**Hand-over note: heavy welding positioner**

The customer welds machine frames and flanged rings on the floor and turns each one with the hall crane. The crane is tied up for half the shift. They need a floor-standing two-axis welding positioner, a table that tilts and turns, with a removable, hand-worked centring chuck for rings. I expect to sell 20 a year.

- **Bolted work:** 6,000 kg, centre of gravity 150 mm above the table face and 150 mm off the turning axis. Bases are up to 1,200 mm across. Their clamps use M20 bolts in 22 mm slots.
- **Rings:** 550 to 1,500 mm outside diameter, walls up to 60 mm, up to 1 t, centre of gravity up to 250 mm above where they rest. One welder grips them without air or power, and they must hold upright.
- **Motion:** level to upright within 45 s. Endless turning at 0.07 to 0.5 rpm at any tilt. It must stay put if the power fails.
- **Duty:** 5,000 tilts a year for 15 years, in spatter and grinding dust.
- **Welding current:** 600 A at 60% duty, with no harm to bearings.
- **Room:** the bay is 2.7 × 2.0 m, for the whole movement. The level table face is at most 1,300 mm above the floor. Upright, every part clears the floor by 40 mm.
- **Setting down:** a 3.2 t crane. The floor is concrete and may be drilled.
- **Supply:** 3 × 380 V, 50 Hz, fused at 16 A. The control cabinet stands apart and must unplug in one go.
- **Works cost:** 28,000 euros, with nothing for patterns or dies.

We are a plate and machining shop. Our gear hobbing ends at module 6, and we can't bore a welded base of this size in one piece.

# The design

**What six tonnes asks of each axis**

The table face lies 245 mm above the tilt axis, so the load's centre lies 395 mm above it and 150 mm to one side. The worst lever is √(395² + 150²) = 422 mm, and 58.9 kN × 0.422 m = 24.9 kNm. I estimate 27.2 kNm with the moving parts and friction, and rate the tilt at 28 kNm. Turning upright takes 58.9 × 0.15 = 8.8 kNm, about 9.5 with friction. I rate it at 10.

Sinking the table between the frames would bring the load nearer the axis. The frames would then stand outside the open chuck's 1,767 mm swing, which leaves under 120 mm a side in the bay for plates, bearings and access. The table stays above the frames, and the drive pays for it.

**Two frames, bolted to the floor**

A single column would carry the load overhung. Two 25 mm S355 side plates, 1,096 mm over their faces, share it instead. They stand on a 30 mm deck and stacked channel skids, which put the tilt axis at 935 mm.

Loaded and tilted, the work's centre lies 0.40 m ahead of the front feet and tips with 23.7 kNm. Even the whole machine at the deck's centre would resist with only 2.76 t × 9.81 × 0.70 m = 19.0 kNm, and the tilted table hangs well forward of that. Four M20 anchors hold the machine down, at an estimated 9 kN for each rear one. Ballast at the deck's rear edge would need about 2 × 9 / 9.81 = 1.8 t to do the same, and a second lift, while the floor may be drilled.

**Trunnions that forgive a welded base**

Rigid bearings would need both bores cut in line after welding, which we can't do. Each side plate is bored lying flat. Sealed spherical plain bearings, 80 mm bore, take up the misalignment, and a ring faced to the measured gap on each side locates the cradle.

At rated torque the near trunnion sees at most about 112 kN, from load and tooth force together. At the cradle's face, 31.5 mm from the bearing's centre, that gives 112,000 × 31.5 / 50,000 mm³ = 71 MPa in 42CrMo4.

The cradle is a 30 mm plate with two webs. A 12 mm belly plate closes them to a box. At 28 kNm its shear is 28×10⁶ / (2 × 240 × 141 × 12) = 34 MPa, and about double beside the central hole.

**Tilting: a small reducer and a large sector**

A reducer on the trunnion would have to give the full 28 kNm. A hydraulic cylinder needs a power pack and can creep under load. An open sector with a 21-tooth pinion multiplies torque by 104/21, so the reducer gives 5.65 kNm of its 6. At the 42 kNm peak it gives 8.5 of 9. This layout serves the cost aim most.

The 3 kW motor gives 20.2 Nm. Through 3,516:1 at an assumed 42% efficiency that is 29.8 kNm. The worm locks itself, and a spring brake backs it.

The tooth force is 28 / 0.416 = 67 kN. Over a 75 mm face, module 6 could be hobbed but carries 150 N/mm² (force over face times module). Module 8 carries 112, so I accept milling both gears from two sides and hardening their teeth. The pinion runs between two sealed roller bearings, which take 42 and 30 kN. At the reducer's full 6 kNm the keyed 70 mm shaft end sees 89 MPa, before the keyway's notch.

Limit switches end the travel. If one fails, the cradle meets a 30 mm stop block 2° later: 69 kNm at 340 mm is 200 kN.

**Turning without adding height**

A shaft on two spaced bearings would raise the table or hang deep below it, and every 10 mm of height adds about 0.55 kNm to the tilt. An 80 mm high sealed slewing ring takes the tipping moment of about 18 kNm. The hardest-pulled of the 16 table screws sees 4 × 18.3 / (16 × 0.585) = 7.8 kN.

The ring's module 6 teeth meet a pinion that we can hob. A 1.5 kW motor and a self-locking worm reducer drive it, giving 1.89 kNm of the reducer's 2. A roller bearing on the pinion's hub takes the tooth force into the cradle plate. A separate fan cools the motor at low speed.

**Keeping 600 A out of the balls**

A laminate ring and 16 laminate bushes insulate the table from the slewing ring. The current goes down a steel spindle to a bronze ring, then through two 400 A brushes and a copper strip. A heavy cable leads it to the base, where the welding set's clamp grips a skid.

**Gripping a ring by hand**

Separately screwed jaws would need centring each time. A scroll moves three jaws together. With three starts it moves them 54 mm a turn, so the 133 mm of travel takes two and a half turns, and all three master jaws are alike. Five blocks on each arm, 117 mm apart, cover the diameters and leave 69 mm for the ring's wall.

The handwheel only runs the jaws up. A 750 mm spanner on a small pinion then tightens them: 300 Nm, or 400 N from one welder without air or power, gives an estimated 16 kN a jaw. The lead angle is about 2°, under greased steel's friction angle of about 6°, so the scroll holds.

**Made from plate and bar, 20 a year**

Castings would need patterns. Frames, deck and cradle are cut plate, welded. Thick rings and chuck parts are flame-cut and milled. Trunnions, shafts and the spindle are turned from bar, and guards are cut and rolled sheet. Reducers, motors, bearings, brushes and switches are bought.

**Building and servicing**

The base is welded and painted, then takes the pinion shaft, bearing block and tilt reducer. The cradle is built up separately with its table and craned into mesh, and the trunnions go in from outside. The chuck follows, on eight M20 bolts.

The rotation drive comes out from below with its pinion. Cables from the cradle hang in slack loops. Six cables enter a terminal box on the far frame, which has one connector and an emergency stop.

**Check against the brief**

Two changes named below are not yet in the model: it still has no claws on the chuck's arms and no wiper on the sector.

- **6,000 kg:** not shown yet. 27.2 of 28 kNm and 9.5 of 10 leave only 3 and 5% on estimates. The moving parts' moment, the friction and the drives' efficiency have to be worked out before release. Proof-load test to follow. Taller work needs a load chart, for example 4.4 t at 300 mm.
- **Bases and clamps:** the 1,350 mm table carries every base, met. Clamping beside the largest is met too: the eight 22 mm slots end at 600 + 10 for half the bolt + 5 of play + 11 for the slot's round end = 626 mm, which leaves 49 mm of table outside them. Slots that ended at 610 mm would take a bolt no further out than 599 mm, and a round base over about 1,170 mm would need bolt holes of its own.
- **Rings:** sizes met, 466 to 1,668 mm. Holding every ring upright is missed, and the grip is to be tested. A plain 60 mm ring, 500 mm high, reaches 1 t at 1.41 m. It pulls the top jaw with 2.3 kN, against 0.3 × (16 − 6.5) = 2.9. A full tonne on less than about 1.15 m would slip, and even the larger ring has a margin of only about 1.2 against falling out. The chuck can't be released until each arm has a hand-tightened claw over the ring's upper edge, which holds any ring up to a full tonne without friction but covers a short length of that edge. The claw's post, which has to suit rings of every height, and its fixing to the arm have to be worked out for 9.81 × 0.25 / (1.5 × 0.275) = 5.9 kN, the pull of a full tonne on 550 mm.
- **Tilt time:** met, 3,516 / (4 × 1,420) min = 37 s of the 45.
- **Turning speed:** 1,400 / 2,544 = 0.55 rpm meets the 0.5, and endlessly, as no cable crosses to the table. The slow end, at about 6 Hz, is to be tested.
- **Power failure:** held by self-locking worms. To be tested.
- **75,000 tilts:** not shown. The teeth are estimated at 100,000 full-load strokes, but there and back makes 150,000. Ask the buyer for the real mix of loads and work out the life from it, or widen the teeth. To be tested.
- **600 A:** brushes rated 800 A together. Insulation to be tested. The strip is also screwed to the cradle, so any current that strays through the tilt gears and their bearings has to be measured.
- **Dust and spatter:** to be tested. The bearings are sealed, but the sector's teeth are open and need cleaning, and a wiper ahead of the pinion.
- **Bay:** met, 2.37 × 1.77 m of the 2.7 × 2.0 with the jaws fully open. A 1.5 m ring, 500 mm high, swings 1.18 m out from the tilt axis and takes 1.38 + 1.18 = 2.56 m, so check that its claws stay within the last 0.14 m.
- **Heights:** met, face at 1,180 mm of 1,300. The open arms clear the floor by 935 − 883 = 52 mm, against 40.
- **Crane:** met at 2.76 t of 3.2, from adding up the pieces. The same figure is specified as the mass to lift by. Weigh the first machine.
- **Supply:** met, 10.6 A for both motors and 0.3 for brake and fan, of 16 A; about 14.4 at the tilt's 150% peak. One connector.
- **Cost:** not costed. The 28,000 euros stay open until bought parts are quoted and shop hours added up. The sector, the welded plate, the hand chuck and leaving out an encoder all serve it.

Weak spots: the stop block may see 200 to 290 MPa at its throat, where S355 yields at 345; narrow that down before release. The pinion's inner bearing block may move 0.1 mm at rated torque, so the teeth's contact has to be worked out with it. The 0.3 mm of turning backlash becomes 0.7 mm at the rim of a 1.5 m ring when an off-centre load passes over the top; ask the buyer if the welds allow it.

design.py (build123d, millimetres) builds the pieces and their assembly, and ends with product, the parts list, where each made piece names the folder of its shop programs. Its other words: bodies: what moves as one, the first standing still; joins: how the copies of a body hold; joints: a tree, each at 0 in the pose drawn; stops: copies that meet at the end of a range; couples: gears, screws, belts and cables; followers: pushed along until they touch; cables: drawn only; order: each copy with the way it comes from, and how far; show: about six seconds of the product at work; stands: false if it is held, hung or bolted down; mounted: what a wall, door or bench holds; carries: the load of its use; yearly: how many are made in a year; spec: the ratings, loads, sizes and flows of such a product; drives: what moves each axis; tools: tool points with their payload; unit: two parts of one bought reducer or screw. Part 1 of 4:

FILE: design.py
"""Two-axis welding positioner for 6 t, with a three-jaw scroll chuck on its table."""
import math
from types import SimpleNamespace

from build123d import *
from build123d.topology import SkipClean


LEAD = 1  # lead-in on bores, spigots and shaft ends
EDGE_BREAK = 0.4  # on the cut edges that a hand meets; they are drawn sharp
CORNER_R = 2  # on the free corners of deck and cradle plate
PITCH = {4: 0.7, 5: 0.8, 6: 1, 8: 1.25, 10: 1.5, 12: 1.75, 16: 2, 20: 2.5}  # ISO coarse threads
CORE = {4: 3.3, 5: 4.2, 6: 5, 8: 6.8, 10: 8.5, 12: 10.2, 16: 14, 20: 17.5}
CLEAR = {4: 4.5, 5: 5.5, 6: 6.6, 8: 9, 10: 11, 12: 13.5, 16: 17.5, 20: 22}
HEAD_D = {4: 7, 5: 8.5, 6: 10, 8: 13, 10: 16, 12: 18, 16: 24, 20: 30}  # ISO 4762
SUNK = 2.24  # ISO 10642 head, in diameters
RUN_OUT = 3  # pitches of drilled hole under a blind thread
NIPPLE, NIPPLE_PITCH, NIPPLE_THREAD = 8, 1, 10
UP = (Align.CENTER, Align.CENTER, Align.MIN)


def polar(radius, angle):
    return radius * math.cos(math.radians(angle)), radius * math.sin(math.radians(angle))


def turned_by(point, angle):
    c, s = polar(1, angle)
    return point[0] * c - point[1] * s, point[0] * s + point[1] * c


def shifted(points, by, turn=0):
    return [(by[0] + x, by[1] + y) for x, y in (turned_by(point, turn) for point in points)]


def bolt_circle(diameter, count, first=0, centre=(0, 0)):
    return [(centre[0] + x, centre[1] + y) for x, y in (polar(diameter / 2, first + 360 * k / count) for k in range(count))]


# ---- Riser
SKID_H, SKID_W, SKID_WALL, SKID_L = 90, 60, 8, 1240
DECK_L, DECK_W, DECK_T, DECK_FRONT = 1230, 1270, 30, -65
DECK_X = DECK_FRONT - DECK_L / 2
DECK_TOP = 2 * SKID_H + DECK_T
CLEAT, CLEAT_L, CLEAT_PITCH, CLEATS = 12, 100, 220, 6
SKID_Y = DECK_W / 2 + CLEAT
FOOT_L, FOOT_W, FOOT_T, FOOT_R, ANCHOR_AT = 80, 50, 20, 10, 45
FOOT_TONGUE = 90  # lies in the channel
HEEL_H, HEEL_RUN, ROOT_GAP = 80, 20, 2  # the rear feet hold the loaded machine down with 9 kN each, and fill their channels' mouths
ANCHOR, ANCHOR_H = 20, 55

# ---- Side frames, measured from the tilt axis
AXIS_Z = 935
FRAME_T, FRAME_OUT = 25, 548
FRAME_IN = FRAME_OUT - FRAME_T
FRAME_FOOT, FRAME_TOP = DECK_TOP - AXIS_Z, 38
FRAME_FRONT, FRAME_REAR = -170, DECK_FRONT - DECK_L
FRAME_KNEE, FRAME_SHOULDER, FRAME_NOSE_ANGLE = (-1255, -480), -925, -45
TIE_H, TIE_T = 70, 15
RIB_W, RIB_T, RIB_ANGLE, RIB_START = 50, 25, 38, 148
RIB_L = -FRAME_FOOT / math.sin(math.radians(RIB_ANGLE)) - RIB_START
FLOOR_T = 10
FLOOR_TOP = DECK_TOP + FLOOR_T
REAR_WALL_X, REAR_WALL_H, REAR_WALL_T = -1225, 235, 15
FLOOR_L = FRAME_FRONT - TIE_T - REAR_WALL_X
PLUG_D, PLUGS = 30, [(-530, y) for y in range(-270, 181, 150)]  # plug welds to the deck, behind the tilt drive
CROSS_WALL_X, CROSS_WALL_W, CROSS_WALL_H = -470, 280, 400
HOOD_AT, HOOD_L, HOOD_W, HOOD_T, HOOD_LIP, HOOD_ROOT, HOOD_TIP, HOOD_ANGLE = (-195, 596), 96, 110, 4, 66, 20, 30, 60

# ---- Trunnions
BOSS_D, BOSS_L, BOSS_IN = 175, 53, 505
PIVOT = SimpleNamespace(bore=80, d=120, inner=55, outer=45, ball=105)  # spherical plain bearing GE80; it takes up what the weldments are out of line
BOSS_LIP_D, BOSS_LIP, PIVOT_RECESS_D, PIVOT_RECESS = 110, 4, 106, 7.5
SEAT_D, SEAT_L, SEAT_PLAY, JOURNAL_PLAY, TRUNNION_HEAD_D, TRUNNION_HEAD_T = 80, 70, 0.05, 0.01, 92, 5
TRUNNION_SCREW, PULLER, PULLER_THREAD, PULLER_HOLES = 20, 10, 20, bolt_circle(58, 2)
PIVOT_IN = BOSS_IN + BOSS_LIP - (PIVOT.inner - PIVOT.outer) / 2
SPACER_D = 96  # each spacer is faced to the gap measured at fitting, 1 to 7, which sets the cradle between the frames
END_WASHER_D, END_WASHER_T = 92, 10
CAP_T, CAP_SCREW, CAP_THREAD = 12, 8, 18
CAP_HOLES = bolt_circle(150, 4)
END_PLATE_D, END_PLATE_T, END_SCREW, END_THREAD = 100, 10, 12, 24
END_HOLES = bolt_circle(36, 2, 90)

# ---- Tilt gears
TILT_RANGE, OVERRUN = 90, 2  # the stop lies this far past each end
TILT_MODULE, SECTOR_TEETH, TILT_TEETH, SECTOR_GAPS = 8, 104, 21, 56
TILT_BACKLASH, SECTOR_FOOT_R = 0.5, 408.8  # full-radius roots for an 8 mm cutter
SECTOR_T, SECTOR_R = 75, TILT_MODULE * (SECTOR_TEETH / 2 + 1)
SECTOR_GAP_ANGLES = [270 + (k - (SECTOR_GAPS - 1) / 2) * 360 / SECTOR_TEETH for k in range(SECTOR_GAPS)]
PINION_ANGLE = 238
PINION_AT = polar(TILT_MODULE * (SECTOR_TEETH + TILT_TEETH) / 2, PINION_ANGLE)
PINION_X, PINION_Z = PINION_AT[0], AXIS_Z + PINION_AT[1]
TILT_PINION_W, TILT_PINION_BORE, TILT_PINION_Y = 80, 90, -501
TILT_PINION_R = TILT_MODULE * (TILT_TEETH / 2 + 1)
TILT_PHASE = PINION_ANGLE - 180 + (PINION_ANGLE - SECTOR_GAP_ANGLES[18]) * SECTOR_TEETH / TILT_TEETH

# ---- Pinion shaft; keys and keyways to DIN 6885
BEARING_BORE, BEARING_D, BEARING_W = 75, 130, 38  # sealed spherical roller bearing BS2-2215
BEARING_RING_D, BEARING_SPLIT_D, ABUTMENT_D, BEARING_GRIP, PINION_GRIP = 88, 112, 116, 0.016, 0.08
HOUSING_D, HOUSING_FLANGE_D, HOUSING_FLANGE_T, HOUSING_SCREW, HOUSING_PLAY = 170, 298, 20, 16, 0.14
HOUSING_HOLES = bolt_circle(266, 12)
PINION_CAP_D, PINION_CAP_T = 180, 16
CAP_SPIGOT, CAP_RECESS_D, CAP_FLOOR = 2, 114, 6
SHAFT_Y, SHAFT_L, COLLAR_D, COLLAR_L, SHAFT_BODY_D, SHAFT_TAIL_D, SHAFT_TAIL_L = -546, 614, 100, 32, 74, 70, 260
COLLAR_AT = TILT_PINION_Y + TILT_PINION_W - SHAFT_Y
INNER_BEARING_AT = COLLAR_AT + COLLAR_L
PINION_KEY = SimpleNamespace(w=25, h=14, l=70, shaft=9, hub=5.4)
TAIL_KEY = SimpleNamespace(w=20, h=12, l=220, shaft=7.5, hub=4.9)
TURN_KEY = SimpleNamespace(w=18, h=11, l=100, shaft=7, hub=4.4)
PINION_KEY_AT, TAIL_KEY_AT = COLLAR_AT - TILT_PINION_W / 2, SHAFT_L - SHAFT_TAIL_L / 2
BLOCK_T, BLOCK_R, BLOCK_SCREW, BLOCK_THREAD, BLOCK_HOLES = 50, 100, 20, 34, (-70, 0, 70)
SHIM_L, SHIM_W, SHIM_T = 50, 40, 2
BLOCK_REACH, BLOCK_Y = PINION_X - CROSS_WALL_X - SHIM_T, SHAFT_Y + INNER_BEARING_AT
NIP_W, NIP_T, NIP_ARC, NIP_BACK, NIP_LID_L = 159, 3, 105, 200, 179  # the tilt pinion's guard ends 6 short of the sector's tips
GUARD_SCREW, GUARD_THREAD, NIP_HOLES = 8, 16, (-130, -60)
PAD_L, PAD_W, PAD_T, PAD_AT = 265, 420, 30, (-330, -20)
PAD_TOP = FLOOR_TOP + PAD_T
PAD_PLUGS = shifted([(115, y) for y in (-140, 0, 140)], PAD_AT)  # the load lifts the pad's front edge; plug welds under it, ground flush, hold it to the deck

# ---- Bought drives; motor flanges are IEC 60072 B5
TILT_BOX = SimpleNamespace(centres=-160, drum=170, wide=220, hub=100, worm=32, tube=62, nose=110, can=190, can_r=85, face=305, worm_ratio=71, first_ratio=10)
TURN_BOX = SimpleNamespace(centres=125, drum=135, wide=160, hub=75, worm=26, tube=52, nose=100, can=135, can_r=68, face=217, worm_ratio=80, first_ratio=6)
TILT_MOTOR = SimpleNamespace(flange=250, circle=215, spigot=180, screw=12, shaft=28, shaft_l=60, core=85, fins=100, long=270, cowl=130, rotor=50)  # frame 100L
TURN_MOTOR = SimpleNamespace(flange=200, circle=165, spigot=130, screw=10, shaft=24, shaft_l=50, core=68, fins=86, long=240, cowl=110, rotor=40)  # frame 90L
FLANGE_T, SPIGOT_L, BOX_WALL, HUB_PROUD = 15, 4, 14, 15
TILT_BOX_Y, BOX_FOOT_T, BOX_FOOT_X, BOX_FOOT_W, BOX_SCREW = -60, 25, (-195, 68), 330, 20
BOX_FEET = [(x, y) for x in (-170, 48) for y in (-140, 140)]
TURN_FLANGE_D, TURN_SPIGOT_D, TURN_CIRCLE, TURN_SCREW, TURN_DROP = 250, 180, 215, 12, 115
TURN_SHAFT_D, TURN_SHAFT_L, TURN_SHOULDER_D, TURN_END_SCREW, TURN_END_THREAD = 60, 120, 74, 20, 42  # shaft end to DIN 748, its centre hole to DIN 332-2
MOUNT_X, MOUNT_W, MOUNT_T, MOUNT_R, MOUNT_SCREW, MOUNT_LIP_D = (-130, 155), 374, 25, 15, 16, 136  # the rotation drive comes out from below, pinion and all
MOUNT_HOLES = [(x, side * y) for side in (-1, 1) for x, y in ((-35, 162), (130, 110))]

# ---- Cradle, measured from the tilt axis
PLATE_L, PLATE_W, PLATE_T, PLATE_UNDER = 870, 1000, 30, 55
PLATE_Z = AXIS_Z + PLATE_UNDER
PLATE_TOP = PLATE_Z + PLATE_T
BAR_L, BAR_H, BAR_T, BAR_PROUD = 830, 40, 12, 18
CHEEK_IN, SECTOR_DROP, SECTOR_BEVEL = PLATE_W / 2 - SECTOR_T, 3, 8  # the sector stands clear of the plate and of the cheek's weld
SPACER_T = PIVOT_IN - PLATE_W / 2
CHEEK_T, CHEEK_R, LOBE_R, LOBE_ROOT_R = 25, 290, 385, 8
CHEEK_OUT = CHEEK_IN - SHIM_T
SECTOR_SCREW, SECTOR_THREAD, SECTOR_CIRCLE, SECTOR_SCREW_ANGLES = 20, 39, 510, range(186, 355, 24)
SECTOR_HOLES = [polar(SECTOR_CIRCLE / 2, angle) for angle in SECTOR_SCREW_ANGLES]
SECTOR_DOWEL, DOWEL_DEPTH, SECTOR_DOWELS = 20, 32, [(-195, -25), (195, -25)]  # spring pins, drilled through the cheek once the sector is shimmed true
LIFTING_D, LIFTING_HOLES = 25, [(-360, 0), (-200, -295)]  # for the crane's shackles
FAR_CHEEK_HALF, FAR_CHEEK_SIDE, FAR_CHEEK_FOOT = 300, 20, (150, -80)
WEB_X, WEB_H, WEB_T = 110, 120, 20
WEB_FROM = CHEEK_T - CHEEK_OUT
WEB_L = CHEEK_IN - WEB_FROM
BELLY_L, BELLY_W, BELLY_T = 680, 240, 12  # closes the webs to a box, which carries the tilt's torque to the sector
BELLY_Z = PLATE_Z - WEB_H - BELLY_T
CABLE_LANES, CABLE_CLIPS = (-108, -72), (100, 230)  # the motor's and the fan's cable under the belly plate
CAM_W, CAM_T, CAM_FLAT, CAM_R, CAM_ANGLE = 50, 8, 45, 400, 11

# ---- Stop behind the limit switches, measured from the tilt axis
# The near cheek's lobes meet it at a radius of 340: the drive's peak and the load together, 69 kNm, press on it with 200 kN.
STOP_FROM, STOP_TO, STOP_R, STOP_FACE_R, STOP_T, STOP_Y = 198, 222, 300, 400, 30, -420
STOP_FRONT, STOP_HEEL, STOP_TOP, STOP_CORNER, STOP_THROAT_R = CROSS_WALL_X - FRAME_T, -830, -50, 150, 45  # it is also the cross wall's buttress
STOP_TIE_X, STOP_TIE_H, STOP_TIE_T, WELD_ROOM = -810, 440, 15, 12  # ties its heel to the near frame

# ---- Limit switches to EN 50041, form A, measured from the lever's pivot
SWITCH_L, SWITCH_W, SWITCH_H, SWITCH_HEAD, SWITCH_NOSE, SWITCH_GLAND = 77, 40, 44, 50, 12, 22
SWITCH_X = SWITCH_NOSE - SWITCH_HEAD - SWITCH_L / 2
SWITCH_SCREW, SWITCH_HOLES = 5, [(-30, -15), (30, 15)]
LEVER_L, LEVER_W, LEVER_T, LEVER_SHAFT_D, ROLLER_D, ROLLER_W = 38, 12, 5, 8, 18, 8
LEVER_TRIP, LEVER_SWING = 20, 70  # it trips square to the switch, and swings 23 degrees further if the cradle runs on to the stop
SWITCH_PAD_L, SWITCH_PAD_W, SWITCH_PAD_T, SWITCH_PAD_R = 80, 96, 10, 10
SET_SCREW, SET_THREAD, SET_SLOT, SET_TRAVEL, SET_HOLES = 8, 12, 10, 8, [(0, -33), (0, 33)]  # slots set each switch a degree either way
SWITCH_Y = FRAME_IN - SWITCH_PAD_T - SWITCH_H / 2


def cam_tip(side):
    """Where the middle of a roller lies when it touches that cam's end, from the tilt axis."""
    x, z = polar(CAM_R + CAM_T / 2, -CAM_ANGLE)
    dx, dz = polar(ROLLER_D / 2, -CAM_ANGLE - 90)
    return side * (PLATE_L / 2 - CAM_R + x + dx), PLATE_UNDER + PLATE_T - CAM_FLAT + z + dz


# Each lever's pivot, from the tilt axis, and the way that its switch points: level, then upright
SWITCH_PIVOTS = [(shifted([polar(LEVER_L, out)], roller)[0], way) for roller, out, way in ((cam_tip(-1), 180, 90), (turned_by(cam_tip(1), -TILT_RANGE), 270, 0))]

# ---- Rotation
TURN_MODULE, RING_TEETH, TURN_TEETH, TURN_BACKLASH, TURN_ANGLE = 6, 106, 20, 0.15, 143
TURN_AT = polar(TURN_MODULE * (RING_TEETH + TURN_TEETH) / 2, TURN_ANGLE)
TURN_PINION_W, TURN_PINION_Z = 66, 1030
TURN_PINION_R = TURN_MODULE * (TURN_TEETH / 2 + 1)
TURN_HOLES, TURN_HUB_L = bolt_circle(TURN_CIRCLE, 4, 45), TURN_SHAFT_L - TURN_PINION_W
TURN_BEARING = SimpleNamespace(bore=85, d=150, w=44, ring=98, split=129, grip=0.04, play=0.06)  # BS2-2217 on the pinion's hub takes the tooth force into the cradle plate
TURN_HUB_Z = TURN_PINION_Z - TURN_HUB_L
RING_BORE, RING_INNER_D, RING_OUTER_BORE, RING_H, RING_STEP, RING_BALL, RING_SEAT = 472, 542, 546, 71, 9, 20, 2
RING_Z, RING_SCREW, RING_SCREWS, RING_THREAD = PLATE_TOP - RING_SEAT, 12, 16, 30
RING_SEAT_IN, RING_TOP = RING_BORE - 4, RING_Z + RING_STEP + RING_H
RING_CIRCLE, GEAR_CIRCLE = 505, 585
RING_INNER_HOLES, RING_OUTER_HOLES = bolt_circle(RING_CIRCLE, RING_SCREWS, 180 / RING_SCREWS), bolt_circle(GEAR_CIRCLE, RING_SCREWS)
RACE_NIPPLE = (RING_CIRCLE / 2, 0)  # under the race's grease port
GUARD_R, GUARD_H, GUARD_T = 360, 119, 3  # ends 6 under the table
PINION_GUARD_R, PINION_GUARD_H, PINION_GUARD_ARC = 82, 104, 214  # it comes off to show the teeth
TAB_L, TAB_W, TAB_ANGLES = 24, 26, (120, 240)
TAB_HOLE = (PINION_GUARD_R + TAB_L / 2, 0)
GUARD_MEETS = math.degrees(math.acos((math.hypot(*TURN_AT) ** 2 + GUARD_R ** 2 - PINION_GUARD_R ** 2) / (2 * math.hypot(*TURN_AT) * GUARD_R)))
ADAPTER_D, ADAPTER_BORE, ADAPTER_T, ADAPTER_SPIGOT_D, ADAPTER_SPIGOTS, ADAPTER_PLAY = 640, 530, 60, 540, (7, 5), 0.2
INSULATOR_T, INSULATOR_H = 2, 8  # with the screws' bushes it keeps the welding current out of the slewing ring
SLEEVE_D, SLEEVE_L, SLEEVE_FLANGE_D, SLEEVE_FLANGE_T, TABLE_COUNTERBORE = 16, 12, 38, 2, (39, 21)  # a thick washer to DIN 6340 spreads each screw's force over the laminate
TABLE_SEAT, GROOVE_W, GROOVE_ROOM = 3, 14, 1.5  # faced seats and registers
ACCESS_D, ACCESS_AT = 24, polar(RING_CIRCLE / 2, 180 / RING_SCREWS)  # turned over each of the race's screws in turn
TABLE_D, TABLE_T, TABLE_TOP, TABLE_ANGLE = 1350, 35, 1180, -24
TABLE_Z = TABLE_TOP - TABLE_T
SLOTS, SLOT_W, SLOT_FROM, SLOT_TO = 8, 22, 380, 626  # for M20 bolts, out to the side of a 1200 base
CIRCLE_RADII, CIRCLE_W, CIRCLE_DEPTH = range(350, 651, 25), 1.5, 0.75

# ---- Welding return
SPINDLE_D, SPINDLE_WAY = 110, 120
SPINDLE_PILOT_D, SPINDLE_PILOT_L, SPINDLE_SCREW, SPINDLE_THREAD, SPINDLE_HOLES = 40, 15, 12, 24, bolt_circle(78, 4)
RETURN_D, RETURN_H, RETURN_Z = 170, 55, 700
SPINDLE_L, SPINDLE_END = TABLE_Z + TABLE_SEAT - RETURN_Z - RETURN_H, 1 - RETURN_H
BRUSH_D, BRUSH_L, BRUSH_Z = 40, 30, RETURN_Z + RETURN_H / 2
HOLDER_D, HOLDER_L, HOLDER_BACK, HOLDER_SCREW, HOLDER_HOLES = 52, 64, 13, 8, bolt_circle(22, 2, 90)
POST_Y, POST_W, POST_T, POST_END = 160, 40, 12, 695
STRIP_T, STRIP_R, STRIP_Z, STRIP_H = 6, 10, 660, 95
BRAID_AT, BRAID_SLOT, BRAID_STUB = 6, 10, 30  # the braid leaves the brush through a slot, which keeps it from turning
SPRING_D, SPRING_WIRE, SPRING_COILS, SPRING_FREE = 39, 3, 3.5, 36
HOLDER_Y = POST_Y - STRIP_T
SPRING_L = HOLDER_Y - HOLDER_BACK - RETURN_D / 2 - BRUSH_L

# ---- Cable lugs, and clips to DIN 3016
RETURN_LUG = SimpleNamespace(cable=20, screw=12, palm=32, t=6, neck=22, mouth=58)
BRAID_LUG = SimpleNamespace(cable=9, screw=8, palm=17, t=3, neck=13, mouth=31)
EARTH_LUG = SimpleNamespace(cable=4, screw=6, palm=12, t=1.5, neck=9, mouth=20)
MOTOR_CABLE, CLIP_W, CLIP_T, CLIP_WALL, CLIP_SCREW, CLIP_EAR, CLIP_AT = 12, 20, 3, 2.5, 8, 9, 105
PAD_LUG, STRIP_LUG, STRIP_LUG_TURN, BRAID_LUGS = (-430, 150), (-85, 0), -7, [(115, 0), (-115, 0)]


def clip_reach(cable):
    """From the cable to the clip's screw."""
    return cable / 2 + CLIP_WALL + CLIP_EAR


# ---- Chuck, for rings to 1 t with their centre of gravity up to 250 over the arms; for heavier work it comes off, and the work is bolted to the table's slots.
# The handwheel runs the jaws up to the ring. A spanner on the chuck pinion then tightens them: 300 Nm give 16 kN a jaw.
JAW_ANGLE, JAWS = -12, 3
JAW_ANGLES = [360 * k / JAWS for k in range(JAWS)]
CHUCK_BASE_D, CHUCK_BASE_T, CHUCK_BORE, CHUCK_BOLT = 980, 20, 350, 20
CHUCK_SLOTS, CHUCK_RADII = (0, 90, 180, 270), (410, 455)
CHUCK_BOLTS = [polar(r, a) for a in CHUCK_SLOTS for r in CHUCK_RADII]
TEE_NUT_W, TEE_NUT_H = 35, 14  # DIN 508
HUB_D, HUB_H, HUB_STEP = 438, 60, 8
HUB_BORE, HUB_SPIGOT_D, HUB_SPIGOT, REGISTER_PLAY = 330, 356, 5, 0.1  # one spigot centres it in the table, the other the body on it
HUB_Z = TABLE_TOP + CHUCK_BASE_T
HUB_TOP = HUB_Z + HUB_H
BODY_D, BODY_H = 620, 55
BODY_SEAT, BODY_TRACK, TRACK_W = 3, 2, 84  # faced for the hub and under the arms
BODY_Z = HUB_TOP - BODY_SEAT
BODY_SCREW, BODY_CIRCLE, BODY_COUNTERBORE = 12, 382, (20, 18)  # through body and hub into the base
BODY_HOLES = [polar(BODY_CIRCLE / 2, jaw + a) for jaw in JAW_ANGLES for a in (24, 48, 72, 96)]
SCROLL_MODULE, SCROLL_TEETH, CHUCK_TEETH, CHUCK_SHIFT, CHUCK_BACKLASH = 4, 147, 13, 0.5, 0.2  # the scroll's rim gives up the shift that the pinion gains
SCROLL_D, CHUCK_PINION_D = SCROLL_MODULE * (SCROLL_TEETH + 2 - 2 * CHUCK_SHIFT), SCROLL_MODULE * (CHUCK_TEETH + 2 + 2 * CHUCK_SHIFT)
SCROLL_BORE, SCROLL_H, SCROLL_PLAY, SCROLL_Z = 416, 35, 0.5, HUB_TOP - HUB_STEP
SCROLL_PITCH, SCROLL_DEPTH = 18, 8
SCROLL_LEAD, SCROLL_RIB, SCROLL_START, SCROLL_ARC, SCROLL_ARCS = JAWS * SCROLL_PITCH, 8.5, 214, 30, 15  # three starts
RECESS_H = SCROLL_Z + SCROLL_H + SCROLL_PLAY - BODY_Z
EAR_AT, EAR_R, EAR_POCKET_D, EAR_SPOT_D = (-SCROLL_MODULE * (SCROLL_TEETH + CHUCK_TEETH) / 2, 0), 48, 68, 50
CHUCK_PINION_W, CHUCK_HEX, CHUCK_HEX_L, CHUCK_HEX_AT, END_FLOAT = 25, 24, 20, 61, 0.2
BUSH_BORE, BUSH_D, BUSH_L = 30, 34, 30  # ISO 3547
CIRCLIP = SimpleNamespace(groove=28.6, width=1.6, t=1.5, d=36)  # DIN 471 for 30
EAR_ROOF = BODY_H - BODY_TRACK - BUSH_L
BODY_NIPPLE_ANGLE, BODY_NIPPLE_Z = 200, 25
SLIDE_W, TEE_W, TEE_H, SLIDE_PLAY = 50, 70, 12, 0.1
LINER_L, LINER_W, LINER_T, LINER_Y = 270, 9, 1.5, 30  # PTFE-lined strips, under each arm and on its jaw's flanges
LINER_BOND = 0.2  # the glue behind a strip at its thickest
LINER_H = LINER_T + LINER_BOND
JAW_FROM, JAW_TO, JAW_GAP, JAW_CURVE = 143, 425, 9.4, 252
JAW_GAPS = [SCROLL_START + k * SCROLL_PITCH for k in range(-2, 12)]
JAW_Z, ARM_Z = BODY_Z + RECESS_H - SCROLL_DEPTH, BODY_Z + BODY_H - BODY_TRACK + LINER_H + SLIDE_PLAY / 2
JAW_H, JAW_FLANGE_H = ARM_Z - JAW_Z, 10 - LINER_BOND
JAW_STOP, JAW_STOP_THREAD, JAW_STOP_AT = 8, 13, 151.5  # a screw under each jaw keeps it from being wound out
JAW_IN = round(JAW_TO - math.sqrt((BODY_D / 2) ** 2 - (SLIDE_W / 2) ** 2))  # until the arm's channel meets the body
JAW_OUT = CHUCK_BORE / 2 - JAW_STOP_AT - HEAD_D[JAW_STOP] / 2
ARM_W, ARM_H, ARM_TO = 80, 35, 865
ARM_SCREW, ARM_THREAD, ARM_HOLES, ARM_DOWEL, ARM_DOWELS = 12, 18, (169, 241, 313), 12, (205, 277)
STIFFENER_W, STIFFENER_H, STIFFENER_T, STIFFENER_SCREW, STIFFENER_THREAD, STIFFENER_HOLES = 96, 31, 4, 10, 20, (520, 775)
STEPS, STEP_PITCH, STEP_W, STEP_H, STEP_TOP, STEP_BASE, STEP_LAND = 5, 117, 50, 35, 48, 32, 6.5
SERRATION_PITCH, SERRATION_DEPTH, LAND_SERRATIONS, BACK_SERRATIONS = 2, 1.5, 3, 12  # the land grips a ring from outside, the back from inside
HOOP_R, HOOP_TUBE, HOOP_WALL, HOOP_ARC = 640, 33.7, 2.6, 60
SPOKE_W, SPOKE_T, SPOKE_FROM, SPOKE_TO, SPOKE_ANGLE = 40, 15, 228, 622.8, 42
SPOKE_SCREW, SPOKE_THREAD, SPOKE_HOLES = 10, 16, (246, 278)

# ---- Terminal box on the far frame
TERMINAL_AT, TERMINAL_L, TERMINAL_H, TERMINAL_DEPTH, TERMINAL_WALL = (-780, 690), 320, 180, 110, 5
TERMINAL_SCREW, TERMINAL_THREAD, TERMINAL_HOLES = 6, 13, [(x, y) for x in (-125, 125) for y in (-65, 65)]
BOX_BOSS_D, BOX_BOSS_H, GASKET_T, GASKET_INSET = 14, 2, 3, 5  # the box's bosses set the gasket's squeeze at a third
EARTH_AT, BOX_WINDOWS = (-62, 48), [((0, 0), 256, 36), ((-40, 48), 70, 26)]  # over the glands and the earth screw
LID_HOLES = [(x, y) for x in (-150, 150) for y in (-80, 80)]
GLAND, GLAND_PITCH, GLAND_H, GLANDS = 25, 1.5, 32, [44 * k - 110 for k in range(6)]
SOCKET_SCREW, SOCKET_HOLES, SOCKET_Z = 4, [(x, y) for x in (-16, 16) for y in (-65, 65)], 60  # size 24B housing
BUTTON_D, BUTTON_HOLE, BUTTON_AT = 22, 22.5, (100, 45)  # IEC 60947-5-1
CLAMP_Z, CLAMP_TILT = 135, 10


# ---- Sketches and features that several pieces share

def outline(points):
    """A closed outline; an entry of two points is an arc through the first to the second."""
    here, legs = points[0], []
    for entry in points[1:]:
        is_arc = isinstance(entry[0], tuple)
        legs.append(Edge.make_three_point_arc(here, *entry) if is_arc else Edge.make_line(here, entry))
        here = entry[1] if is_arc else entry
    with BuildSketch() as sketch:
        with BuildLine():
            add(legs)
            if math.dist(here, points[0]) > 1e-6:
                Line(here, points[0])
        make_face()
    return sketch.sketch


def chamfered(profile):
    """The corners of a turned profile; a third number is the corner's chamfer."""
    points = []
    for k, (r, z, *chamfer_size) in enumerate(profile):
        for other in (profile[k - 1], profile[(k + 1) % len(profile)]) if chamfer_size else ():
            share = chamfer_size[0] / math.dist((r, z), other[:2])
            points.append((r + (other[0] - r) * share, z + (other[1] - z) * share))
        if not chamfer_size:
            points.append((r, z))
    return points


def half_section(profile):
    return Plane.XZ * outline(chamfered(profile))


def ring_profile(bore, outside, height, lead=LEAD):
    return [(bore / 2, 0, lead), (outside / 2, 0, lead), (outside / 2, height, lead), (bore / 2, height, lead)]


def on_face(points, z, flip=False):
    return Locations(*[Location((x, y, z), (180 if flip else 0, 0, 0)) for x, y in points])


def tapped_hole(size, depth):
    Hole(size / 2, depth)
    Hole(CORE[size] / 2, depth + RUN_OUT * PITCH[size])


def sunk_hole(size):
    CounterSinkHole(CLEAR[size] / 2, SUNK * size / 2, counter_sink_angle=90)


def counterbored_hole(size, counterbore):
    CounterBoreHole(size / 2, counterbore[0] / 2, counterbore[1])


def register(diameter, z, depth):
    """A groove from the face at z, whose outer wall centres a spigot."""
    with BuildSketch(Plane.XY.offset(z)) as groove:
        Circle(diameter / 2)
        Circle(diameter / 2 - GROOVE_W, mode=Mode.SUBTRACT)
    extrude(groove.sketch, depth, mode=Mode.SUBTRACT)


def nipple_hole(depth):
    Hole(NIPPLE / 2, NIPPLE_THREAD)
    Hole((NIPPLE - NIPPLE_PITCH) / 2, depth)


def rims(part, radius, z):
    return [e for e in part.edges().filter_by(GeomType.CIRCLE) if abs(e.radius - radius) < 0.01 and abs(e.arc_center.Z - z) < 0.01]


def tooth_gap(module, teeth, backlash, at, foot=None, shift=0):
    """An involute gap of 20 degrees, from tip to tip. With a foot radius its root is one full fillet, else as hobbed."""
    pressure = math.radians(20)
    base, tip, root = module * teeth / 2 * math.cos(pressure), module * (teeth / 2 + 1 + shift), module * (teeth / 2 - 1.25 + shift)
    half = (math.pi / 2 - 2 * shift * math.tan(pressure) + backlash / module) / teeth - math.tan(pressure) + pressure
    low, high = (math.sqrt(max(r / base, 1) ** 2 - 1) for r in (root if foot is None else foot, tip))
    rolls = [math.sqrt(low ** 2 + (high ** 2 - low ** 2) * f) for f in (0, 0.12, 0.36, 0.68, 1)]
    flank = [(base * math.hypot(1, t), math.degrees(half + t - math.atan(t))) for t in rolls]
    left, right = ([polar(r, at + side * a) for r, a in flank] for side in (-1, 1))
    if foot is not None:
        bottom = [(polar(base / math.cos(half + low) - base * (math.tan(half + low) - low), at), right[0])]
    elif base > root:
        corner = 0.4 * module
        arcs = [turned_by((root + corner - polar(corner, a)[0], side * (module / 6 + polar(corner, a)[1])), at) for side in (-1, 1) for a in (0, 40, 75)[::side]]
        bottom = [arcs[0], (arcs[1], arcs[2]), arcs[3], (arcs[4], arcs[5]), right[0]]
    else:
        bottom = [right[0]]
    return [left[4], (left[3], left[2]), (left[1], left[0]), *bottom, (right[1], right[2]), (right[3], right[4])]


def toothed_rim(module, teeth, backlash, angles, foot=None, shift=0):
    """Gaps at the given angles, and the tooth tips between them."""
    points = []
    for at in angles:
        first, *rest = tooth_gap(module, teeth, backlash, at, foot, shift)
        points += [(polar(module * (teeth / 2 + 1 + shift), at - 180 / teeth), first) if points else first, *rest]
    return points


def gear(module, teeth, backlash, foot=None, shift=0):
    """A whole wheel with a tooth on +X."""
    rim = toothed_rim(module, teeth, backlash, [(k + 0.5) * 360 / teeth for k in range(teeth)], foot, shift)
    return outline([*rim, ((module * (teeth / 2 + 1 + shift), 0), rim[0])])


def hub_keyway(bore, key):
    with Locations((bore / 2 + key.hub, 0, 0)):
        Box(bore / 2, key.w, 1000, align=(Align.MAX, Align.CENTER, Align.CENTER), mode=Mode.SUBTRACT)


def keyseat(diameter, key, at):
    with BuildSketch(Plane.YZ.offset(diameter / 2 - key.shaft)) as seat:
        with Locations((0, at)):
            SlotOverall(key.l, key.w, rotation=90)
    extrude(seat.sketch, key.h, mode=Mode.SUBTRACT)


# ---- Riser and frame

def skid_section():
    with BuildSketch() as sketch:
        Rectangle(SKID_H, SKID_W, align=(Align.CENTER, Align.MIN))
        with Locations((0, SKID_WALL)):
            Rectangle(SKID_H - 2 * SKID_WALL, SKID_W, align=(Align.CENTER, Align.MIN), mode=Mode.SUBTRACT)
    return sketch.sketch


def make_skid_channel():
    with BuildPart() as part:
        extrude(Plane.YZ * skid_section(), SKID_L / 2, both=True)
    return part.part


def foot_sketch():
    with BuildSketch() as sketch:
        with Locations((-FOOT_TONGUE, 0)):
            Rectangle(FOOT_TONGUE + FOOT_L, FOOT_W, align=(Align.MIN, Align.CENTER))
        fillet(sketch.vertices().group_by(Axis.X)[-1], FOOT_R)
    return sketch.sketch


def make_foot():
    with BuildPart() as part:
        extrude(foot_sketch(), FOOT_T)
        Box(FOOT_TONGUE, FOOT_W, SKID_WALL, align=(Align.MAX, Align.CENTER, Align.MIN), mode=Mode.SUBTRACT)
        with on_face([(ANCHOR_AT, 0)], FOOT_T):
            Hole(CLEAR[ANCHOR] / 2)
    return part.part


def rear_foot_sketch():
    return outline([(ROOT_GAP, 0), (FOOT_L, 0), (FOOT_L, FOOT_T), (HEEL_RUN, FOOT_T), (0, HEEL_H), (-FOOT_TONGUE, HEEL_H), (-FOOT_TONGUE, SKID_WALL), (ROOT_GAP, SKID_WALL)])


def make_rear_foot():
    with BuildPart() as part:
        extrude(Plane.XZ * rear_foot_sketch(), FOOT_W / 2, both=True)
        with on_face([(ANCHOR_AT, 0)], FOOT_T):
            Hole(CLEAR[ANCHOR] / 2)
    return part.part


def flat_piece(length, width, thickness):
    with BuildPart() as part:
        with BuildSketch():
            Rectangle(length, width)
        extrude(amount=thickness)
    return part.part


def make_deck():
    with BuildPart() as part:
        with BuildSketch():
            RectangleRounded(DECK_L, DECK_W, CORNER_R)
        extrude(amount=DECK_T)
    return part.part


def make_deck_cleat():
    return flat_piece(CLEAT_L, CLEAT, CLEAT)


def make_floor_plate():
    with BuildPart() as part:
        with BuildSketch():
            Rectangle(FLOOR_L, 2 * FRAME_IN)
            with Locations(*shifted(PLUGS + PAD_PLUGS, (-REAR_WALL_X - FLOOR_L / 2, 0))):
                Circle(PLUG_D / 2, mode=Mode.SUBTRACT)
            with Locations((STOP_FRONT - REAR_WALL_X - FLOOR_L / 2, STOP_Y + STOP_T / 2)):
                Rectangle(STOP_FRONT - STOP_HEEL + WELD_ROOM, STOP_T + 2 * WELD_ROOM, align=(Align.MAX, Align.CENTER), mode=Mode.SUBTRACT)
        extrude(amount=FLOOR_T)
    return part.part


def make_front_tie():
    return flat_piece(2 * FRAME_IN, TIE_T, TIE_H)


def make_rear_wall():
    return flat_piece(2 * FRAME_IN, REAR_WALL_H, REAR_WALL_T)


def stop_sketch():
    """It stands on the deck behind the cross wall, and its nose reaches over the wall."""
    wall_top = FLOOR_TOP + CROSS_WALL_H - AXIS_Z
    chin, throat = wall_top + STOP_THROAT_R, (STOP_FRONT + STOP_THROAT_R, wall_top)
    return outline([(STOP_HEEL, FRAME_FOOT), (STOP_FRONT, FRAME_FOOT), (STOP_FRONT, wall_top), (shifted([polar(STOP_THROAT_R, 135)], throat)[0], (throat[0], chin)),
                    (chin / math.tan(math.radians(STOP_TO)), chin), polar(STOP_R, STOP_TO), (polar(STOP_R, (STOP_FROM + STOP_TO) / 2), polar(STOP_R, STOP_FROM)),
                    polar(STOP_FACE_R, STOP_FROM), (STOP_FRONT, STOP_TOP), (STOP_HEEL + STOP_CORNER, STOP_TOP), (STOP_HEEL, STOP_TOP - STOP_CORNER)])


def make_stop_tie():
    return flat_piece(FRAME_IN + STOP_Y, STOP_TIE_H, STOP_TIE_T)


def make_stop_block():
    with BuildPart() as part:
        extrude(stop_sketch(), STOP_T, dir=(0, 0, 1))
    return part.part


def frame_sketch():
    notch = math.sqrt((BOSS_D / 2) ** 2 - FRAME_TOP ** 2)
    return outline([(FRAME_REAR, FRAME_FOOT), (FRAME_FRONT, FRAME_FOOT), (FRAME_FRONT, FRAME_FOOT + TIE_H), polar(BOSS_D / 2, FRAME_NOSE_ANGLE),
                    (polar(BOSS_D / 2, 225), (-notch, FRAME_TOP)), (FRAME_SHOULDER, FRAME_TOP), FRAME_KNEE])


FRAME_HOLES = [(PINION_AT[0] + x, PINION_AT[1] + y) for x, y in HOUSING_HOLES]
FRAME_GLANDS = [(TERMINAL_AT[0] + x, TERMINAL_AT[1] - AXIS_Z) for x in GLANDS]
FRAME_BOX_HOLES = [(TERMINAL_AT[0] - x, TERMINAL_AT[1] - AXIS_Z + y) for x, y in (*TERMINAL_HOLES, EARTH_AT)]
FRAME_SET_HOLES = [hole for pivot, way in SWITCH_PIVOTS for hole in shifted(shifted(SET_HOLES, (SWITCH_X, 0)), pivot, way)]


def make_near_frame():
    with BuildPart() as part:
        extrude(frame_sketch(), FRAME_T)
        with on_face([PINION_AT], FRAME_T):
            Hole(HOUSING_D / 2)
        chamfer(rims(part, HOUSING_D / 2, 0), LEAD)
        with on_face(FRAME_HOLES, FRAME_T):
            Hole(CLEAR[HOUSING_SCREW] / 2)
    return part.part


def make_far_frame():
    with BuildPart() as part:
        extrude(frame_sketch(), FRAME_T)
        with on_face([PINION_AT], FRAME_T):
            Hole(HOUSING_D / 2)
        with on_face(FRAME_GLANDS, FRAME_T):
            Hole(GLAND / 2)
        with on_face(FRAME_BOX_HOLES, 0, flip=True):
            tapped_hole(TERMINAL_SCREW, TERMINAL_THREAD)
        with on_face(FRAME_SET_HOLES, FRAME_T):
            tapped_hole(SET_SCREW, SET_THREAD)
    return part.part


def make_frame_rib():
    mitre = RIB_W / 2 / math.tan(math.radians(RIB_ANGLE))
    with BuildPart() as part:
        extrude(outline([(0, -RIB_W / 2), (RIB_L + mitre, -RIB_W / 2), (RIB_L - mitre, RIB_W / 2), (0, RIB_W / 2)]), RIB_T)
    return part.part


CROSS_WALL_HOLES = [(BLOCK_Y + BLOCK_T / 2 + FRAME_IN, PINION_Z - FLOOR_TOP + h) for h in BLOCK_HOLES]


def make_cross_wall():
    with BuildPart() as part:
        with BuildSketch():
            Rectangle(CROSS_WALL_W, CROSS_WALL_H, align=(Align.MIN, Align.MIN))
            with Locations(*CROSS_WALL_HOLES):
                Circle(CLEAR[BLOCK_SCREW] / 2, mode=Mode.SUBTRACT)
        extrude(amount=FRAME_T)
    return part.part


PAD_HOLES = [(PINION_X + x - PAD_AT[0], TILT_BOX_Y + y - PAD_AT[1]) for x, y in BOX_FEET]
PAD_LUG_HOLE, PAD_CLIP_HOLE = shifted([(0, 0), (CLIP_AT, -clip_reach(RETURN_LUG.cable))], (PAD_LUG[0] - PAD_AT[0], PAD_LUG[1] - PAD_AT[1]))


def make_reducer_pad():
    with BuildPart() as part:
        Box(PAD_L, PAD_W, PAD_T, align=UP)
        with on_face(PAD_HOLES, PAD_T):
            Hole(BOX_SCREW / 2)
        with on_face([PAD_LUG_HOLE], PAD_T):
            Hole(RETURN_LUG.screw / 2)
        with on_face([PAD_CLIP_HOLE], PAD_T):
            Hole(CLIP_SCREW / 2)
    return part.part


def switch_pad_sketch():
    with BuildSketch() as sketch:
        RectangleRounded(SWITCH_PAD_L, SWITCH_PAD_W, SWITCH_PAD_R)
        with Locations(*SET_HOLES):
            SlotOverall(SET_SCREW + 2 * SET_TRAVEL, SET_SLOT, mode=Mode.SUBTRACT)
    return sketch.sketch


def make_switch_pad():
    with BuildPart() as part:
        extrude(switch_pad_sketch(), SWITCH_PAD_T)
        with on_face(SWITCH_HOLES, SWITCH_PAD_T):
            Hole(SWITCH_SCREW / 2)
    return part.part


def make_shim():
    with BuildPart() as part:
        with BuildSketch():
            Rectangle(SHIM_L, SHIM_W)
            with Locations((SHIM_L / 2, 0)):
                SlotCenterToCenter(SHIM_L, CLEAR[BOX_SCREW], mode=Mode.SUBTRACT)
        extrude(amount=SHIM_T)
    return part.part


def bent_strip(flat, radius, angle, leg, thickness):
    """The edge of a strip that lies on y = 0 from x = 0 to flat, then bends toward +y and runs on for leg."""
    def at(r, a, on=0):
        return flat + polar(r, a - 90)[0] + polar(on, a)[0], radius + thickness + polar(r, a - 90)[1] + polar(on, a)[1]
    outer, inner = radius + thickness, radius
    end = [at(outer, angle, leg), at(inner, angle, leg)] if leg else []
    return outline([(0, 0), (flat, 0), (at(outer, angle / 2), at(outer, angle)), *end, at(inner, angle), (at(inner, angle / 2), (flat, thickness)), (0, thickness)])


def make_switch_hood():
    bend = 2 * HOOD_T
    with BuildPart() as part:
        extrude(Plane.XZ * bent_strip(HOOD_L, HOOD_T, HOOD_ANGLE, HOOD_LIP, HOOD_T), HOOD_W, dir=(0, 1, 0))
        lip = Plane((HOOD_L + polar(bend, HOOD_ANGLE - 90)[0], 0, bend + polar(bend, HOOD_ANGLE - 90)[1]), (polar(1, HOOD_ANGLE)[0], 0, polar(1, HOOD_ANGLE)[1]),
                    (polar(1, HOOD_ANGLE + 90)[0], 0, polar(1, HOOD_ANGLE + 90)[1]))
        extrude(lip * outline([(HOOD_ROOT, HOOD_W), (HOOD_LIP, HOOD_TIP), (HOOD_LIP, HOOD_W)]), HOOD_T, both=True, mode=Mode.SUBTRACT)
    return part.part


# ---- Trunnions

BOSS_PROFILE = [(BOSS_LIP_D / 2, 0, LEAD), (BOSS_D / 2, 0, LEAD), (BOSS_D / 2, BOSS_L, LEAD), (PIVOT.d / 2, BOSS_L, LEAD), (PIVOT.d / 2, BOSS_LIP), (BOSS_LIP_D / 2, BOSS_LIP)]
PIVOT_SPIGOT = BOSS_L - BOSS_LIP - PIVOT.outer
TRUNNION_CAP_PROFILE = [(0, PIVOT_RECESS), (PIVOT_RECESS_D / 2, PIVOT_RECESS), (PIVOT_RECESS_D / 2, -PIVOT_SPIGOT, 0.5), (PIVOT.d / 2 - 0.1, -PIVOT_SPIGOT, 0.5),
                        (PIVOT.d / 2 - 0.1, 0), (BOSS_D / 2, 0, LEAD), (BOSS_D / 2, CAP_T, LEAD), (0, CAP_T)]
SEAT_R, JOURNAL_R = (SEAT_D - SEAT_PLAY) / 2, (PIVOT.bore - JOURNAL_PLAY) / 2
TRUNNION_NECK = SEAT_L + SPACER_T + PIVOT.inner
TRUNNION_L, TRUNNION_COUNTERBORE = TRUNNION_NECK + TRUNNION_HEAD_T, (33, 22)  # DIN 974
TRUNNION_PROFILE = [(CLEAR[TRUNNION_SCREW] / 2, 0), (SEAT_R, 0, LEAD), (SEAT_R, SEAT_L + 1), (JOURNAL_R, SEAT_L + 2), (JOURNAL_R, TRUNNION_NECK), (TRUNNION_HEAD_D / 2, TRUNNION_NECK),
                    (TRUNNION_HEAD_D / 2, TRUNNION_L, LEAD), (TRUNNION_COUNTERBORE[0] / 2, TRUNNION_L, LEAD), (TRUNNION_COUNTERBORE[0] / 2, TRUNNION_L - TRUNNION_COUNTERBORE[1]),
                    (CLEAR[TRUNNION_SCREW] / 2, TRUNNION_L - TRUNNION_COUNTERBORE[1])]
SPACER_BORE = SEAT_D + 0.5


def radial(radius, angle, z):
    return Location(Plane((*polar(radius, angle), z), z_dir=(*polar(1, angle), 0)))


def make_trunnion_boss():
    with BuildPart() as part:
        revolve(half_section(BOSS_PROFILE), Axis.Z)
        with on_face(CAP_HOLES, BOSS_L):
            tapped_hole(CAP_SCREW, CAP_THREAD)
    return part.part


def flat_ring(bore, outside, thickness):
    with BuildPart() as part:
        Cylinder(outside / 2, thickness, align=UP)
        Hole(bore / 2)
    return part.part


def make_trunnion_spacer():
    return flat_ring(SPACER_BORE, SPACER_D, SPACER_T)


def make_end_washer():
    return flat_ring(CLEAR[TRUNNION_SCREW], END_WASHER_D, END_WASHER_T)


def make_trunnion():
    with BuildPart() as part:
        revolve(half_section(TRUNNION_PROFILE), Axis.Z)
        with on_face(PULLER_HOLES, TRUNNION_L):
            tapped_hole(PULLER, PULLER_THREAD)
    return part.part


def make_trunnion_cap():
    with BuildPart() as part:
        revolve(half_section(TRUNNION_CAP_PROFILE), Axis.Z)
        with on_face(CAP_HOLES, CAP_T):
            sunk_hole(CAP_SCREW)
    return part.part


def make_end_plate():
    with BuildPart() as part:
        Cylinder(END_PLATE_D / 2, END_PLATE_T, align=UP)
        with on_face(END_HOLES, END_PLATE_T):
            sunk_hole(END_SCREW)
    return part.part


# ---- Tilt drive

HOUSING_L = HOUSING_FLANGE_T + FRAME_T
HOUSING_SHOULDER = HOUSING_L - CAP_SPIGOT - BEARING_W
HOUSING_PROFILE = [(ABUTMENT_D / 2, 0, LEAD), (HOUSING_FLANGE_D / 2, 0, LEAD), (HOUSING_FLANGE_D / 2, HOUSING_FLANGE_T, LEAD), ((HOUSING_D - HOUSING_PLAY) / 2, HOUSING_FLANGE_T),
                   ((HOUSING_D - HOUSING_PLAY) / 2, HOUSING_L, LEAD), (BEARING_D / 2, HOUSING_L, LEAD), (BEARING_D / 2, HOUSING_SHOULDER), (ABUTMENT_D / 2, HOUSING_SHOULDER)]
PINION_CAP_PROFILE = [(0, PINION_CAP_T - CAP_FLOOR), (CAP_RECESS_D / 2, PINION_CAP_T - CAP_FLOOR), (CAP_RECESS_D / 2, -CAP_SPIGOT, 0.5), (BEARING_D / 2 - 0.1, -CAP_SPIGOT, 0.5),
                      (BEARING_D / 2 - 0.1, 0), (PINION_CAP_D / 2, 0, LEAD), (PINION_CAP_D / 2, PINION_CAP_T, LEAD), (0, PINION_CAP_T)]
BEARING_R, PINION_SEAT_R, TAIL_R = (BEARING_BORE + BEARING_GRIP) / 2, (TILT_PINION_BORE + PINION_GRIP) / 2, (SHAFT_TAIL_D - SEAT_PLAY) / 2

SHAFT_PROFILE = [(0, 0), (BEARING_R, 0, LEAD), (BEARING_R, BEARING_W), (PINION_SEAT_R, BEARING_W, LEAD), (PINION_SEAT_R, COLLAR_AT), (COLLAR_D / 2, COLLAR_AT, LEAD),
                 (COLLAR_D / 2, INNER_BEARING_AT, LEAD), (BEARING_R, INNER_BEARING_AT), (BEARING_R, INNER_BEARING_AT + BEARING_W), (SHAFT_BODY_D / 2, INNER_BEARING_AT + BEARING_W + 2),
                 (SHAFT_BODY_D / 2, SHAFT_L - SHAFT_TAIL_L), (TAIL_R, SHAFT_L - SHAFT_TAIL_L + 4), (TAIL_R, SHAFT_L, LEAD), (0, SHAFT_L)]


def make_pinion_housing():
    with BuildPart() as part:
        revolve(half_section(HOUSING_PROFILE), Axis.Z)
        with on_face(HOUSING_HOLES, HOUSING_FLANGE_T):
            Hole(HOUSING_SCREW / 2)
        with on_face(CAP_HOLES, HOUSING_L):
            tapped_hole(CAP_SCREW, CAP_THREAD)
    return part.part


def make_pinion_cap():
    with BuildPart() as part:
        revolve(half_section(PINION_CAP_PROFILE), Axis.Z)
        with on_face(CAP_HOLES, PINION_CAP_T):
            sunk_hole(CAP_SCREW)
    return part.part


def make_pinion_shaft():
    with BuildPart() as part:
        revolve(half_section(SHAFT_PROFILE), Axis.Z)
        keyseat(TILT_PINION_BORE, PINION_KEY, PINION_KEY_AT)
        keyseat(SHAFT_TAIL_D, TAIL_KEY, TAIL_KEY_AT)
        with on_face(END_HOLES, 0, flip=True):
            tapped_hole(END_SCREW, END_THREAD)
    return part.part


def keyed_bore(part, bore, length, key):
    Hole(bore / 2)
    chamfer(rims(part, bore / 2, 0) + rims(part, bore / 2, length), LEAD)
    hub_keyway(bore, key)


def make_tilt_pinion():
    with BuildPart() as part:
        extrude(gear(TILT_MODULE, TILT_TEETH, TILT_BACKLASH / 2, foot=0), TILT_PINION_W)
        keyed_bore(part, TILT_PINION_BORE, TILT_PINION_W, PINION_KEY)
    return part.part


def block_sketch(reach=BLOCK_REACH):
    return outline([(-reach, -BLOCK_R), (0, -BLOCK_R), ((BLOCK_R, 0), (0, BLOCK_R)), (-reach, BLOCK_R)])


def make_bearing_block():
    with BuildPart() as part:
        extrude(block_sketch(), BLOCK_T)
        with Locations((0, 0, BLOCK_T)):
            CounterBoreHole(ABUTMENT_D / 2, BEARING_D / 2, BEARING_W)
        chamfer(rims(part, BEARING_D / 2, BLOCK_T), LEAD)
        with Locations(*[Location((-BLOCK_REACH, h, BLOCK_T / 2), (0, -90, 0)) for h in BLOCK_HOLES]):
            tapped_hole(BLOCK_SCREW, BLOCK_THREAD)
        with Locations(*[Location((x, side * BLOCK_R, BLOCK_T / 2), (-90 * side, 0, 0)) for side in (-1, 1) for x in NIP_HOLES]):
            tapped_hole(GUARD_SCREW, GUARD_THREAD)
    return part.part


NIP_SCREWS = [(NIP_BACK + x, NIP_W - BLOCK_T / 2) for x in NIP_HOLES]


def make_nip_guard():
    """Runs under the tilt pinion and up its front."""
    with BuildPart() as part:
        extrude(Plane.XZ * bent_strip(NIP_BACK, BLOCK_R, NIP_ARC, 0, NIP_T), NIP_W, dir=(0, 1, 0))
        with on_face(NIP_SCREWS, NIP_T):
            Hole(CLEAR[GUARD_SCREW] / 2, NIP_T)
    return part.part


def make_nip_lid():
    with BuildPart() as part:
        Box(NIP_LID_L, NIP_W, NIP_T, align=Align.MIN)
        with on_face(NIP_SCREWS, NIP_T):
            Hole(CLEAR[GUARD_SCREW] / 2)
    return part.part


# ---- Cradle

SECTOR_TOP = PLATE_UNDER - SECTOR_DROP
SECTOR_CORNER = math.degrees(math.asin(SECTOR_TOP / SECTOR_R))


def sector_sketch():
    rim = toothed_rim(TILT_MODULE, SECTOR_TEETH, TILT_BACKLASH, SECTOR_GAP_ANGLES, SECTOR_FOOT_R)
    return outline([polar(SECTOR_R, 180 - SECTOR_CORNER), (polar(SECTOR_R, 180.25 - SECTOR_CORNER), rim[0]), *rim[1:], (polar(SECTOR_R, SECTOR_CORNER - 0.25), polar(SECTOR_R, SECTOR_CORNER))])


def make_sector():
    with BuildPart() as part:
        extrude(sector_sketch(), SECTOR_T)
        extrude(Plane.YZ * outline([(SECTOR_TOP - SECTOR_BEVEL, 0), (SECTOR_TOP, 0), (SECTOR_TOP, SECTOR_BEVEL)]), SECTOR_R, both=True, mode=Mode.SUBTRACT)
        Hole(SEAT_D / 2)
        chamfer(rims(part, SEAT_D / 2, SECTOR_T), LEAD)
        with on_face(SECTOR_HOLES, 0, flip=True):
            tapped_hole(SECTOR_SCREW, SECTOR_THREAD)
        with on_face(SECTOR_DOWELS, 0, flip=True):
            Hole(SECTOR_DOWEL / 2, DOWEL_DEPTH)
        with on_face(LIFTING_HOLES, SECTOR_T):
            Hole(LIFTING_D / 2)
    return part.part


def near_cheek_sketch():
    """Its two lobes meet the stop block just past each end of the tilt."""
    top, rear, front = math.degrees(math.asin(PLATE_UNDER / LOBE_R)), STOP_FROM - OVERRUN, STOP_TO + TILT_RANGE + OVERRUN
    with BuildSketch() as sketch:
        add(outline([polar(LOBE_R, 180 - top), (polar(LOBE_R, 180), polar(LOBE_R, rear)), polar(CHEEK_R, rear), (polar(CHEEK_R, 270), polar(CHEEK_R, front)),
                     polar(LOBE_R, front), (polar(LOBE_R, 0), polar(LOBE_R, top))]))
        fillet(sketch.vertices().sort_by_distance((0, 0))[:2], LOBE_ROOT_R)
    return sketch.sketch


def make_near_cheek():
    with BuildPart() as part:
        extrude(near_cheek_sketch(), CHEEK_T)
        with on_face(SECTOR_HOLES, CHEEK_T):
            Hole(CLEAR[SECTOR_SCREW] / 2)
        with on_face(SECTOR_DOWELS, CHEEK_T):
            Hole(SECTOR_DOWEL / 2)
        Hole(TRUNNION_SCREW / 2)
    return part.part


def far_cheek_sketch():
    half = [FAR_CHEEK_FOOT, (FAR_CHEEK_HALF, FAR_CHEEK_SIDE), (FAR_CHEEK_HALF, PLATE_UNDER)]
    return outline([*half, *[(-x, y) for x, y in reversed(half)]])


def make_far_cheek():
    with BuildPart() as part:
        extrude(far_cheek_sketch(), SECTOR_T)
        Hole(SEAT_D / 2)
        chamfer(rims(part, SEAT_D / 2, 0), LEAD)
    return part.part


TAB_HOLES = [turned_by(TAB_HOLE, angle) for angle in TAB_ANGLES]
PLATE_TAB_HOLES = shifted(TAB_HOLES, TURN_AT, TURN_ANGLE + 180)
PLATE_SEAT_D = TURN_BEARING.d + TURN_BEARING.play  # F7: the bearing slides in with the whole drive


def make_cradle_plate():
    with BuildPart() as part:
        Box(PLATE_L, PLATE_W, PLATE_T, align=UP)
        fillet(part.edges().filter_by(Axis.Z), CORNER_R)
        Hole(SPINDLE_WAY / 2)
        with BuildSketch(Plane.XY.offset(PLATE_T)):
            Circle(RING_INNER_D / 2)
            Circle(RING_SEAT_IN / 2, mode=Mode.SUBTRACT)
        extrude(amount=-RING_SEAT, mode=Mode.SUBTRACT)
        with on_face([TURN_AT], PLATE_T):
            Hole(PLATE_SEAT_D / 2)
        chamfer(rims(part, PLATE_SEAT_D / 2, 0), LEAD)
        with on_face(RING_INNER_HOLES, PLATE_T):
            Hole(RING_SCREW / 2)
        with on_face(shifted(MOUNT_HOLES, TURN_AT), PLATE_T):
            Hole(MOUNT_SCREW / 2)
        with on_face(PLATE_TAB_HOLES, PLATE_T):
            tapped_hole(GUARD_SCREW, GUARD_THREAD)
        with on_face([RACE_NIPPLE], 0, flip=True):
            nipple_hole(PLATE_T)
    return part.part


def mount_sketch():
    with BuildSketch() as sketch:
        with Locations((sum(MOUNT_X) / 2, 0)):
            RectangleRounded(MOUNT_X[1] - MOUNT_X[0], MOUNT_W, MOUNT_R)
    return sketch.sketch


MOUNT_RECESS, MOUNT_SEAT = SPIGOT_L + 1, PLATE_Z - TURN_HUB_Z + 1


def make_reducer_mount():
    """The bearing's outer ring stands a third in it and two thirds in the cradle plate, and so centres the reducer."""
    with BuildPart() as part:
        extrude(mount_sketch(), MOUNT_T)
        with on_face([(0, 0)], 0, flip=True):
            counterbored_hole(MOUNT_LIP_D, (TURN_SPIGOT_D, MOUNT_RECESS))
        with on_face([(0, 0)], MOUNT_T):
            Hole(TURN_BEARING.d / 2, MOUNT_SEAT)
        chamfer(rims(part, TURN_SPIGOT_D / 2, 0) + rims(part, TURN_BEARING.d / 2, MOUNT_T), LEAD)
        with on_face(TURN_HOLES, MOUNT_T):
            sunk_hole(TURN_SCREW)
        with on_face(MOUNT_HOLES, MOUNT_T):
            Hole(CLEAR[MOUNT_SCREW] / 2)
    return part.part


def make_edge_bar():
    return flat_piece(BAR_L, BAR_T, BAR_H)


def make_web():
    with BuildPart() as part:
        with BuildSketch():
            Rectangle(WEB_L, WEB_H, align=(Align.CENTER, Align.MAX))
        extrude(amount=WEB_T)
    return part.part


BELLY_CLIP_SEATS = [(-along, -lane) for lane in CABLE_LANES for along in CABLE_CLIPS]
BELLY_CLIP_HOLES = shifted(BELLY_CLIP_SEATS, (0, -clip_reach(MOTOR_CABLE)))
